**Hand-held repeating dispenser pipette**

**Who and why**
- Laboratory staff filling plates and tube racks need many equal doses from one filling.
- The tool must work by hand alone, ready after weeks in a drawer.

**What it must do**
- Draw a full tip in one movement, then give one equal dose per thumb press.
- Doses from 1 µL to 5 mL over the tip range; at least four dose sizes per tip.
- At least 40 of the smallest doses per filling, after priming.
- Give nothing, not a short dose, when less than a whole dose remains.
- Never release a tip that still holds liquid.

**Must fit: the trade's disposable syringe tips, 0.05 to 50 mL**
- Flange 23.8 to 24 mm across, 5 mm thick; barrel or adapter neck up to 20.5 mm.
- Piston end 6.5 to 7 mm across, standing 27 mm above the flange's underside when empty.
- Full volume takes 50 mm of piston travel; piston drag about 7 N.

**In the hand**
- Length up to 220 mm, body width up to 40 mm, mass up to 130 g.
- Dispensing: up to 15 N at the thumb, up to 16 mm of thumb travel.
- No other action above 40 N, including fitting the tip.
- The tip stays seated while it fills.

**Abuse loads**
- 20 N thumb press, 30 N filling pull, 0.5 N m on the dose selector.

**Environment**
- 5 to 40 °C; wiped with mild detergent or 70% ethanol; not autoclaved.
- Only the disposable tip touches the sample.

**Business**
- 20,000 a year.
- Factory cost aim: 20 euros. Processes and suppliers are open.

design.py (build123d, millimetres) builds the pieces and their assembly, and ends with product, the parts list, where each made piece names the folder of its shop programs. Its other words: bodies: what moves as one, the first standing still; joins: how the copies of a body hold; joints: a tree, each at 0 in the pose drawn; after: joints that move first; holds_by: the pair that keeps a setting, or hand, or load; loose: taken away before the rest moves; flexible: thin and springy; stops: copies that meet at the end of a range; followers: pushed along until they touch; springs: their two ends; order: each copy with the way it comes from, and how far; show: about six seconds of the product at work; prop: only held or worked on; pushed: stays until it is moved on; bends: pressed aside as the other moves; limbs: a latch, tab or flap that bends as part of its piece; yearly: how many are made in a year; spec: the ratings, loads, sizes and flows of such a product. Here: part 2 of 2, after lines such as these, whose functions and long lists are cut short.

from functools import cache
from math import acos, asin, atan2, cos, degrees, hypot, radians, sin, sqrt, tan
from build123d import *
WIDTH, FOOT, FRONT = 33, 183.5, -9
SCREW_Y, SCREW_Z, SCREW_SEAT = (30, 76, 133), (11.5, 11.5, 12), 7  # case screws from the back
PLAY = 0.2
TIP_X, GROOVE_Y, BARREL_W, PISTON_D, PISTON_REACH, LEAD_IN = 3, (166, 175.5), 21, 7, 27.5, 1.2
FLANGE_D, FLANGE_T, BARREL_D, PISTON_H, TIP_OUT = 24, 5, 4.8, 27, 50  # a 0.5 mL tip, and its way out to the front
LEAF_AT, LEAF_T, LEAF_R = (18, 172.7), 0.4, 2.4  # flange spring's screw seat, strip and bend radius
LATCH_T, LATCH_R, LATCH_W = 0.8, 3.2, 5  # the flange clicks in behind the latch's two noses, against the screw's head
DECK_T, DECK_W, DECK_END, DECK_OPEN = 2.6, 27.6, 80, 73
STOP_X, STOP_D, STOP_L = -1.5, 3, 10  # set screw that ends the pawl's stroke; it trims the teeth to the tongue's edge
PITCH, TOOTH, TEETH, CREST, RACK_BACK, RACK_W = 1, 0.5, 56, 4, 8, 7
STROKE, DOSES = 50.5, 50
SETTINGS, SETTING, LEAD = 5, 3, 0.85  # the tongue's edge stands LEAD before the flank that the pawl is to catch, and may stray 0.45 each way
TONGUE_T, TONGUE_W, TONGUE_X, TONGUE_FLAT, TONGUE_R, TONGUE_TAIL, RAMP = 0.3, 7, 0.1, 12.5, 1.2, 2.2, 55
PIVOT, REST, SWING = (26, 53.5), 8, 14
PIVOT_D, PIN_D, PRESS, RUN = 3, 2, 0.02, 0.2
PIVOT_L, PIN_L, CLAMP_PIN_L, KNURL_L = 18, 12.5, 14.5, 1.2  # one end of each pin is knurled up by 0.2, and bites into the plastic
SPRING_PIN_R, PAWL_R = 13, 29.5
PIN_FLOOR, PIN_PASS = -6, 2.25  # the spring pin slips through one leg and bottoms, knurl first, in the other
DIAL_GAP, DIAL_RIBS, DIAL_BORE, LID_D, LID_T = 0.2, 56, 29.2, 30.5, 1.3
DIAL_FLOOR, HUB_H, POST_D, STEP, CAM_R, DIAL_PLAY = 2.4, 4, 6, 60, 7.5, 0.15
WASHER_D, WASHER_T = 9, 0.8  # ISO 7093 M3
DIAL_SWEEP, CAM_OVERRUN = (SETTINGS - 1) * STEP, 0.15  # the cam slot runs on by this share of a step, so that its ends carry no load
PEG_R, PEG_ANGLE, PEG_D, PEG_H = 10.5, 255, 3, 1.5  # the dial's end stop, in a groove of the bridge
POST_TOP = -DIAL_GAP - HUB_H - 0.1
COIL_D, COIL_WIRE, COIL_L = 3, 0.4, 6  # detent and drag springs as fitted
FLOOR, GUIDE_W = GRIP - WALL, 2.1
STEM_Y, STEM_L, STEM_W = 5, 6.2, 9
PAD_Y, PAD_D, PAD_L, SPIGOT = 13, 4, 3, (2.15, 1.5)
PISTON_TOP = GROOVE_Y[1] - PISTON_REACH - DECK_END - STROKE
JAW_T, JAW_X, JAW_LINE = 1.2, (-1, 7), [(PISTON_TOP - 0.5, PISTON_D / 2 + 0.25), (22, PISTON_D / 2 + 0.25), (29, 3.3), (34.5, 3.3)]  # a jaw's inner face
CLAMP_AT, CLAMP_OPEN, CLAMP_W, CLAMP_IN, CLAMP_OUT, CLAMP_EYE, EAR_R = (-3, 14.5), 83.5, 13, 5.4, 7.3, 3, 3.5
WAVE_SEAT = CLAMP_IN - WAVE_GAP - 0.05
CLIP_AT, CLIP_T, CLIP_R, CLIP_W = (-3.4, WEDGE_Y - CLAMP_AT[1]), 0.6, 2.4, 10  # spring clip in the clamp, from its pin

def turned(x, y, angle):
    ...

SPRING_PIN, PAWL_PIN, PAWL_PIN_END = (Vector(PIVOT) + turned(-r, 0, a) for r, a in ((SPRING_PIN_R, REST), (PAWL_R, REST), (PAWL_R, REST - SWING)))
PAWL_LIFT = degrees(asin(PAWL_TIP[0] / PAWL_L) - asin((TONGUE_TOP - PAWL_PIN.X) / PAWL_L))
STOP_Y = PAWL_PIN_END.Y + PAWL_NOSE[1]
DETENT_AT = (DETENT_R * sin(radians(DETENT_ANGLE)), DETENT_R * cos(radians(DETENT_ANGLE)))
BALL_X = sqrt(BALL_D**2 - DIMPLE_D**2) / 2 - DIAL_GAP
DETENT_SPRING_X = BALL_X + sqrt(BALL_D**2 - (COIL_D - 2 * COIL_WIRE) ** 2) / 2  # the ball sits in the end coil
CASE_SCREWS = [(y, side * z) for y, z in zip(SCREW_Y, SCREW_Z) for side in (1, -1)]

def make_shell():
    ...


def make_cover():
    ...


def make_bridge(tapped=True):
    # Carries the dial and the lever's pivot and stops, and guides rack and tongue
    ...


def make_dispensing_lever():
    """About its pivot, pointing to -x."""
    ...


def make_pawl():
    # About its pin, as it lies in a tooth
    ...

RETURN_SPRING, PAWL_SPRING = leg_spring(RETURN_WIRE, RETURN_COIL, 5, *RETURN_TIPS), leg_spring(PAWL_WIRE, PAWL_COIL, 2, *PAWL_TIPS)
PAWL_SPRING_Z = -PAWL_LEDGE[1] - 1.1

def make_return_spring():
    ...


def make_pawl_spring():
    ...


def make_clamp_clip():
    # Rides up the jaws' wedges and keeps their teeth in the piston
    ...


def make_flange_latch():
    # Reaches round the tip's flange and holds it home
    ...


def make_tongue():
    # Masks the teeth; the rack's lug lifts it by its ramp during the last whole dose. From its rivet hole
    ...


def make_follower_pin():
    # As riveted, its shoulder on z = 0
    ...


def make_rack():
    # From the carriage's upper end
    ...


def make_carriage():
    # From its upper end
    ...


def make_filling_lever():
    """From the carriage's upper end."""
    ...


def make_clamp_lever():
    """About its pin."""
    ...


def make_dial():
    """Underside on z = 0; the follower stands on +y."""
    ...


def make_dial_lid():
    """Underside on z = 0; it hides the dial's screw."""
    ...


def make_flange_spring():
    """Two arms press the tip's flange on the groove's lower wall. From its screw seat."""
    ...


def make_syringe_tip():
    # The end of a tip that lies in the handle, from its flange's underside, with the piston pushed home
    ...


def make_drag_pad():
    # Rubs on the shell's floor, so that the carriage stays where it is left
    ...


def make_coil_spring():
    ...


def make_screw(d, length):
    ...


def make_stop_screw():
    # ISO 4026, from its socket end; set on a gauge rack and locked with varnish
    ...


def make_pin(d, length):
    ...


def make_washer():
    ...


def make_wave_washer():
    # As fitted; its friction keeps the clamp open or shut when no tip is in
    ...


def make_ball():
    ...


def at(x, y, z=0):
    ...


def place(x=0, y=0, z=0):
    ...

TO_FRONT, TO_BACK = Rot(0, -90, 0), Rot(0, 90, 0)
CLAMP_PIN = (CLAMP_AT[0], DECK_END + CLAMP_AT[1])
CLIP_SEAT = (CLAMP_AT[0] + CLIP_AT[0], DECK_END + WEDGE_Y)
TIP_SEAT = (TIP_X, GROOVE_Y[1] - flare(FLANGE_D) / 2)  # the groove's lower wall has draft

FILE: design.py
if __name__ == "__main__":
    assembly = Compound(children=[
        place() * make_shell(),  # Shell-1
        place() * make_cover(),  # Cover-1
        *[place(SCREW_SEAT, y, z) * TO_BACK * make_screw(2.2, 13) for y, z in CASE_SCREWS],  # Case screw
        place() * make_bridge(),  # Bridge-1
        place(STOP_X, STOP_Y + STOP_L) * Rot(-90, 0, 0) * make_stop_screw(),  # Stop screw-1
        place(*PIVOT) * Rot(0, 0, REST) * make_dispensing_lever(),  # Dispensing lever-1
        place(*PIVOT) * make_pin(PIVOT_D, PIVOT_L),  # Pivot pin-1
        place(SPRING_PIN.X, SPRING_PIN.Y, PIN_FLOOR + PIN_L / 2) * Rot(180, 0, 0) * make_pin(PIN_D, PIN_L),  # Spring pin-1
        place(*PIVOT) * make_return_spring(),  # Return spring-1
        place(PAWL_PIN.X, PAWL_PIN.Y) * Rot(0, 0, PAWL_LIFT) * make_pawl(),  # Pawl-1
        place(PAWL_PIN.X, PAWL_PIN.Y) * make_pin(PIN_D, PIN_L),  # Pawl pin-1
        place(PAWL_PIN.X, PAWL_PIN.Y, PAWL_SPRING_Z) * make_pawl_spring(),  # Pawl spring-1
        place(0, CAM_R) * make_tongue(),  # Tongue-1
        place(TONGUE_X, CAM_R) * TO_FRONT * make_follower_pin(),  # Follower pin-1
        place(0, DECK_END) * make_carriage(),  # Carriage-1
        place(0, DECK_END) * make_rack(),  # Rack-1
        place(0, DECK_END) * make_filling_lever(),  # Filling lever-1
        place(RACK_BACK, DECK_END + STEM_Y) * TO_BACK * make_screw(2.9, 13),  # Carriage screw-1
        place(*CLAMP_PIN) * make_clamp_lever(),  # Clamp lever-1
        place(*CLIP_SEAT) * Rot(90, 0, 0) * make_clamp_clip(),  # Clamp clip-1
        place(CLIP_SEAT[0] + CLIP_T, CLIP_SEAT[1]) * TO_BACK * make_screw(2.2, 5),  # Clip screw-1
        place(*CLAMP_PIN, WAVE_SEAT) * make_wave_washer(),  # Wave washer-1
        place(*CLAMP_PIN) * make_pin(PIN_D, CLAMP_PIN_L),  # Clamp pin-1
        place(FLOOR - PAD_L, DECK_END + PAD_Y) * TO_BACK * make_drag_pad(),  # Drag pad-1
        place(CREST, DECK_END + PAD_Y) * TO_BACK * make_coil_spring(),  # Drag spring-1
        place(-DIAL_GAP) * TO_FRONT * make_dial(),  # Dial-1
        place(FRONT) * TO_FRONT * make_dial_lid(),  # Dial lid-1
        place(POST_TOP) * TO_FRONT * make_washer(),  # Dial washer-1
        place(POST_TOP - WASHER_T) * TO_FRONT * make_screw(2.9, 6.5),  # Dial screw-1
        place(BALL_X, *DETENT_AT) * make_ball(),  # Detent ball-1
        place(DETENT_SPRING_X, *DETENT_AT) * TO_BACK * make_coil_spring(),  # Detent spring-1
        place(*LEAF_AT) * make_flange_spring(),  # Flange spring-1
        place(LEAF_AT[0] - LEAF_T, LEAF_AT[1]) * Rot(90, 0, 180) * make_flange_latch(),  # Flange latch-1
        place(LEAF_AT[0] - LEAF_T - LATCH_T, LEAF_AT[1]) * TO_FRONT * make_screw(2.2, 5),  # Spring screw-1
        place(*TIP_SEAT) * Rot(90, 0, 0) * make_syringe_tip(),  # Syringe tip-1
    ])


def made(folder, material, finish, **more):
    return {"folder": folder, "material": material, "finish": finish, **more}


def act(name, joint, grip, point, by, curve):
    return {"act": name, "joint": joint, "from": curve[0][0], "to": curve[-1][0], "grip": grip, "at": point, "hold": "Shell-1", "by": by, "curve": curve, "source": "worked"}


def spring_ends(spring, centre, z=0):
    return [at(*(tip + Vector(centre) + Vector(0, 0, z))) for _, tip in spring[-1]]


BLACK, STEEL, SPRING_STEEL = "#19191b plastic", "stainless steel", "stainless spring steel 301"
FROM_FRONT, FROM_BACK, FROM_FOOT, FROM_SIDE, ALONG_LEVER = [-1, 0, 0], [1, 0, 0], [0, 1, 0], [0, 0, 1], list(turned(1, 0, REST))
DOSE = SETTING * PITCH
DIAL_STOP = DIAL_SWEEP / 2 + degrees(PLAY / PEG_R)
CATCH = SWING - degrees(DOSE / PAWL_R)  # the lever's angle when the pawl meets a tooth
THUMB, TAB_TOP, TAB_UNDER, CLAMP_TOP, CLAMP_UNDER = at(-27, 43.8), at(-25, 65.8), at(-25, 70.5), at(-23, 120.5), at(-21, 125.5)
DRAG, HINGE = ["Drag spring-1", ["Drag pad-1", "Shell-1"]], ["Wave washer-1", "Clamp lever-1"]
CLAMPED = [HINGE, ["Clamp clip-1", "Carriage-1"], "piston end between the jaws"]
FLANGE_RIM, BARREL = at(TIP_X - FLANGE_D / 2, TIP_SEAT[1] - FLANGE_T / 2), at(TIP_X - BARREL_D / 2, FOOT - 3)
LOADING = {"fill": STROKE, "clamp": CLAMP_OPEN}
SEATED = ["Flange spring-1", *[[copy, "Syringe tip-1"] for copy in ("Flange spring-1", "Flange latch-1", "Carriage-1", "Shell-1")]]
return_ends, pawl_ends = spring_ends(RETURN_SPRING, PIVOT), spring_ends(PAWL_SPRING, PAWL_PIN, PAWL_SPRING_Z)

product = {
    "name": "Repeating dispenser pipette",
    "yearly": 20000,
    "pieces": {
        "Shell": made("shell", "ABS", "#dfdfcf plastic"),
        "Cover": made("cover", "ABS", BLACK),
        "Bridge": made("bridge", "PBT-GF30", BLACK),
        "Dispensing lever": made("dispensing_lever", "PA6-GF30", BLACK),
        "Filling lever": made("filling_lever", "PA6-GF30", BLACK),
        "Clamp lever": made("clamp_lever", "PA6-GF30", BLACK),
        "Carriage": made("carriage", "acetal (POM)", BLACK),
        "Rack": made("rack", "PPS-GF40", "#3a3028 plastic"),
        "Drag pad": made("drag_pad", "acetal (POM)", "white plastic"),
        "Dial": made("dial", "acetal (POM)", BLACK),
        "Dial lid": made("dial_lid", "acetal (POM)", BLACK),
        "Pawl": made("pawl", "stainless steel 420", STEEL),
        "Tongue": made("tongue", SPRING_STEEL, STEEL, flexible=True),
        "Follower pin": made("follower_pin", "stainless steel 304", STEEL, set=True),
        "Pivot pin": made("pivot_pin", "stainless steel 304", STEEL),
        **{name: made("small_pin", "stainless steel 304", STEEL) for name in ("Spring pin", "Pawl pin")},
        "Clamp pin": made("clamp_pin", "stainless steel 304", STEEL),
        "Flange spring": made("flange_spring", SPRING_STEEL, STEEL, flexible=True),
        "Flange latch": made("flange_latch", SPRING_STEEL, STEEL, flexible=True),
        "Clamp clip": made("clamp_clip", SPRING_STEEL, STEEL, flexible=True),
        "Return spring": made("return_spring", SPRING_STEEL, STEEL, flexible=True),
        "Pawl spring": made("pawl_spring", SPRING_STEEL, STEEL, flexible=True),
        "Detent spring": made("coil_spring", "stainless steel 304", STEEL),
        "Drag spring": made("coil_spring", "stainless steel 304", STEEL),
        **{name: {"bought": size, "finish": STEEL} for name, size in {
            "Case screw": "TAPPING 2.2x13", "Carriage screw": "TAPPING 2.9x13", "Dial screw": "TAPPING 2.9x6.5", "Spring screw": "TAPPING 2.2x5",
            "Clip screw": "TAPPING 2.2x5", "Stop screw": "ISO4026 M3x10", "Detent ball": "BALL 3"}.items()},
        "Dial washer": {"bought": "large washer ISO 7093, 3.2 x 9 x 0.8", "material": "stainless steel 304", "finish": STEEL},
        "Wave washer": {"bought": "curved spring washer 2.2 x 5 x 0.1, 0.9 high free, 5 N at 0.6", "material": SPRING_STEEL, "finish": STEEL, "flexible": True},
        "Syringe tip": {"bought": "dispenser syringe tip 0.5 mL, its upper end", "material": "PP", "finish": "clear", "prop": True},
    },
    "bodies": {
        "frame": ["Shell-1"],
        "lever": ["Dispensing lever-1", "Spring pin-1", "Pawl pin-1", "Pawl spring-1"],
        "pawl": ["Pawl-1"],
        "carriage": ["Carriage-1", "Rack-1", "Filling lever-1", "Carriage screw-1", "Drag spring-1", "Wave washer-1"],
        "pad": ["Drag pad-1"],
        "clamp": ["Clamp lever-1", "Clamp pin-1", "Clamp clip-1", "Clip screw-1"],
        "dial": ["Dial-1", "Dial lid-1"],
        "tongue": ["Tongue-1", "Follower pin-1"],
        "ball": ["Detent ball-1"],
        "tip": ["Syringe tip-1"],
    },
    # The four pins hold by their knurls, which are rolled but not drawn
    "joins": [["Pivot pin-1", "Bridge-1", "press"], ["Spring pin-1", "Dispensing lever-1", "press"], ["Pawl pin-1", "Dispensing lever-1", "press"],
              ["Clamp pin-1", "Clamp lever-1", "press"], ["Follower pin-1", "Tongue-1", "stake"], ["Dial lid-1", "Dial-1", "snap"]],
    "joints": [
        {"name": "fill", "type": "slide", "on": "frame", "moves": "carriage", "at": at(TIP_X, DECK_END + PAD_Y), "axis": [0, 1, 0], "range": [0, STROKE], "holds_by": ["Drag pad-1", "Shell-1"]},
        {"name": "clamp", "type": "hinge", "on": "carriage", "moves": "clamp", "at": at(*CLAMP_PIN), "axis": [0, 0, 1], "range": [0, CLAMP_OPEN], "after": {"fill": STROKE},
         "holds_by": HINGE},
        {"name": "dose", "type": "hinge", "on": "frame", "moves": "lever", "at": at(*PIVOT), "axis": [0, 0, -1], "range": [0, SWING]},
        {"name": "pawl", "type": "hinge", "on": "lever", "moves": "pawl", "at": at(PAWL_PIN.X, PAWL_PIN.Y), "axis": [0, 0, -1], "range": [-16, 4]},
        {"name": "dial", "type": "hinge", "on": "frame", "moves": "dial", "at": at(0, 0), "axis": FROM_FRONT, "range": [-DIAL_STOP, DIAL_STOP],
         "holds_by": ["Detent ball-1", "Dial-1"]},
        {"name": "mask", "type": "slide", "on": "frame", "moves": "tongue", "at": at(TONGUE_X, CAM_R), "axis": [0, -1, 0], "range": [(1 - SETTING) * PITCH, (SETTINGS - SETTING) * PITCH]},
        {"name": "detent", "type": "slide", "on": "frame", "moves": "ball", "at": at(BALL_X, *DETENT_AT), "axis": FROM_BACK, "range": [0, 0.5]},
        {"name": "drag", "type": "slide", "on": "carriage", "moves": "pad", "at": at(FLOOR, DECK_END + PAD_Y), "axis": FROM_BACK, "range": [-0.2, 0.2]},
        {"name": "tip", "type": "slide", "on": "frame", "moves": "tip", "at": at(*TIP_SEAT), "axis": FROM_FRONT, "range": [0, TIP_OUT], "loose": True, "after": LOADING,
         "holds_by": ["Flange latch-1", "Syringe tip-1"]},
    ],
    "stops": [
        {"joint": "fill", "at": 0, "between": ["Carriage-1", "Bridge-1"]}, {"joint": "fill", "at": STROKE, "between": ["Carriage-1", "Shell-1"]},
        {"joint": "dose", "at": 0, "between": ["Dispensing lever-1", "Bridge-1"]}, {"joint": "dose", "at": SWING, "between": ["Pawl-1", "Stop screw-1"]},
        *[{"joint": "dial", "at": end, "between": ["Dial-1", "Bridge-1"]} for end in (-DIAL_STOP, DIAL_STOP)],
        {"joint": "clamp", "at": 0, "between": ["Clamp lever-1", "Carriage-1"]}, {"joint": "clamp", "at": CLAMP_OPEN, "between": ["Clamp lever-1", "Filling lever-1"]},
        {"joint": "tip", "at": 0, "between": ["Syringe tip-1", "Spring screw-1"]},
    ],
    "followers": [
        {"joint": "mask", "between": ["Follower pin-1", "Dial-1"], "pushed": True},
        {"joint": "pawl", "between": ["Pawl-1", "Rack-1", "Tongue-1"], "toward": 1},
        {"joint": "detent", "between": ["Detent ball-1", "Dial-1"], "toward": -1},
        {"joint": "drag", "between": ["Drag pad-1", "Shell-1"], "toward": 1},
        *[{"joint": jaw, "between": [jaw, "Syringe tip-1"], "toward": -1} for jaw in ("near jaw", "far jaw")],
    ],
    "limbs": [{"name": name, "of": "Carriage-1", "box": [[-2, PISTON_TOP + 0.7, min(side * 2.3, side * 5.4)], [9, JAW_LINE[-1][0] + 1, max(side * 2.3, side * 5.4)]],
               "at": at(TIP_X, DECK_END + PISTON_TOP + 0.7, side * (JAW_LINE[0][1] + JAW_T / 2)), "axis": [side, 0, 0], "range": [0, 3], "after": LOADING}
              for name, side in (("near jaw", 1), ("far jaw", -1))],
    "bends": [["Tongue-1", "Rack-1"], ["Clamp clip-1", "Carriage-1"], ["Flange spring-1", "Syringe tip-1"], ["Flange latch-1", "Syringe tip-1"]],
    "springs": [
        {"copy": "Return spring-1", "from": ["lever", return_ends[0]], "to": ["frame", return_ends[1]]},
        {"copy": "Pawl spring-1", "from": ["lever", pawl_ends[0]], "to": ["pawl", pawl_ends[1]]},
        {"copy": "Drag spring-1", "from": ["carriage", at(CREST, DECK_END + PAD_Y)], "to": ["pad", at(CREST + COIL_L, DECK_END + PAD_Y)]},
        {"copy": "Detent spring-1", "from": ["ball", at(DETENT_SPRING_X, *DETENT_AT)], "to": ["frame", at(DETENT_SPRING_X + COIL_L, *DETENT_AT)]},
    ],
    "order": [
        {"group": "mask", "steps": [{"put": ["Tongue-1"]}, {"put": ["Follower pin-1"], "from": FROM_FRONT, "travel": 5}]},
        {"group": "lever", "steps": [
            {"put": ["Dispensing lever-1"]}, {"put": ["Pawl spring-1"], "from": ALONG_LEVER, "travel": 40},
            {"put": ["Pawl-1"], "from": ALONG_LEVER, "travel": 40}, {"put": ["Pawl pin-1"], "from": FROM_SIDE, "travel": 20}]},
        {"group": "drive", "steps": [
            {"put": ["Bridge-1"]}, {"put": ["Rack-1"], "from": FROM_FOOT, "travel": 85}, {"put": ["@mask"], "from": FROM_FRONT, "travel": 10},
            {"put": ["@lever"], "from": [-v for v in ALONG_LEVER], "travel": 40}, {"put": ["Spring pin-1"], "from": FROM_SIDE, "travel": 25},
            {"put": ["Return spring-1"], "from": FROM_BACK, "travel": 25}, {"put": ["Pivot pin-1"], "from": FROM_SIDE, "travel": 25},
            {"put": ["Stop screw-1"], "from": FROM_FOOT, "travel": 15}]},
        {"group": "clamp", "steps": [{"put": ["Clamp lever-1"]}, *[{"put": [copy], "from": FROM_BACK, "travel": 20} for copy in ("Clamp clip-1", "Clip screw-1")]]},
        {"group": "slider", "steps": [
            {"put": ["Carriage-1"]}, {"put": ["Wave washer-1"], "from": FROM_SIDE, "travel": 5}, {"put": ["@clamp"], "from": FROM_FRONT, "travel": 20},
            {"put": ["Clamp pin-1"], "from": FROM_SIDE, "travel": 20}, {"put": ["Filling lever-1"], "from": FROM_FRONT, "travel": 15}]},
        {"group": "works", "steps": [
            {"put": ["Cover-1"]}, {"put": ["@slider"], "from": FROM_FOOT, "travel": 100},
            *[{"put": [copy], "from": FROM_BACK, "travel": 40} for copy in ("@drive", "Carriage screw-1", "Drag spring-1", "Drag pad-1")]]},
        {"group": "seat", "steps": [{"put": ["Flange spring-1"]}, {"put": ["Flange latch-1"], "from": FROM_FOOT, "travel": 10}]},
        {"put": ["Shell-1"]},
        {"put": ["@seat"], "from": FROM_FRONT, "travel": 30},
        {"put": ["Spring screw-1"], "from": FROM_FRONT, "travel": 35},
        {"put": ["@works"], "from": FROM_FRONT, "travel": 45},
        {"put": [f"Case screw-{k + 1}" for k in range(len(CASE_SCREWS))], "from": FROM_BACK, "travel": 25},
        *[{"put": [copy], "from": FROM_FRONT, "travel": 20} for copy in ("Detent spring-1", "Detent ball-1", "Dial-1", "Dial washer-1", "Dial screw-1", "Dial lid-1")],
        {"put": ["Syringe tip-1"], "from": FROM_FRONT, "travel": TIP_OUT},
    ],
    "show": [
        {"move": {"tip": TIP_OUT}, "seconds": 0.4}, {"move": {"dial": STEP}, "seconds": 0.4}, {"move": {"dial": 0}, "seconds": 0.4},
        *[step for n in (1, 2, 3) for step in (
            {"move": {"dose": CATCH}, "seconds": 0.25}, {"move": {"dose": SWING, "fill": n * DOSE}, "seconds": 0.3}, {"move": {"dose": 0}, "seconds": 0.3})],
        {"move": {"fill": STROKE}, "seconds": 0.8}, {"move": {"clamp": CLAMP_OPEN}, "seconds": 0.5}, {"move": {"tip": 0}, "seconds": 0.6}, {"move": {"clamp": 0}, "seconds": 0.5},
    ],
    "spec": {
        "size": [None, 200, WIDTH], "grams": 100,
        "mates": [], "wetted": [], "meets": ["water", "ethanol"], "range_c": [5, 40],
        "work": [{"drive": "dial", "by": "finger", "out": "mask", "travel": (SETTINGS - 1) * PITCH}],
        "loads": [{"on": "Dispensing lever-1", "newtons": 20, "way": [0, 1, 0], "at": THUMB}, {"on": "Filling lever-1", "newtons": 30, "way": [0, -1, 0], "at": TAB_UNDER},
                  {"on": "Clamp lever-1", "newtons": 25, "way": [1, 0, 0], "at": CLAMP_TOP}, {"joint": "dial", "newton_metres": 0.5}],
        "acts": [
            act("lower the filling lever", "fill", "Filling lever-1", TAB_TOP, DRAG, [[0, 3], [1, 2.5], [DOSES - SETTING - 1, 2.5], [DOSES - SETTING + 1, 3.5], [STROKE, 2.8]]),
            act("open the clamp", "clamp", "Clamp lever-1", CLAMP_UNDER, [HINGE], [[0, 0], [1, 0.25], [3, 0.2], [CLAMP_OPEN, 0.2]]),
            act("push the tip in sideways", "tip", "Syringe tip-1", FLANGE_RIM, SEATED, [[TIP_OUT, 0], [14.5, 0], [13, 4], [11, 30], [9.5, 17], [6, 13], [2, 7], [0, 6.5]]),
            act("shut the clamp on the piston", "clamp", "Clamp lever-1", CLAMP_TOP, CLAMPED, [[CLAMP_OPEN, 0.2], [16, 0.2], [13, 16], [12, 8], [3, 16], [2, 10], [0, 10]]),
            act("volume dial", "dial", "Dial-1", at(FRONT / 2 - 1, 0, WIDTH / 2), ["Detent spring-1", ["Detent ball-1", "Dial-1"]], [[0, 0], [0.5, 60], [4, 15], [STEP - 4, 15], [STEP - 1, -10], [STEP, 0]]),
            act("fill the tip", "fill", "Filling lever-1", TAB_UNDER, [*DRAG, "piston lip", "suction"], [[STROKE, 16], [STROKE - 2, 14], [1, 14], [0, 16]]),
            *[act(name, "dose", "Dispensing lever-1", THUMB, ["Return spring-1", "Pawl spring-1", "piston lip", "back pressure"],
                  [[0, 2.2], [CATCH, 2.8], [CATCH + 0.3, 9], [CATCH + 1, 8], [SWING - 0.3, 8.5], [SWING, 12]]) for name in ("prime, and discard that dose", "dispense one dose")],
            act("empty the tip", "fill", "Filling lever-1", TAB_TOP, [*DRAG, "piston lip", "back pressure"], [[0, 19], [2, 16], [STROKE - 1, 16], [STROKE, 19]]),
            act("release the piston", "clamp", "Clamp lever-1", CLAMP_UNDER, CLAMPED, [[0, 0], [0.5, 9], [3, 9], [4, 3], [12, 1.5], [14, -2], [16, 0.2], [CLAMP_OPEN, 0.2]]),
            act("pull the tip out", "tip", "Syringe tip-1", BARREL, SEATED, [[0, 12.5], [2, 18], [4, 16], [8, 8.5], [9.5, 5], [11, -5], [14.5, 0], [TIP_OUT, 0]]),
        ],
    },
}
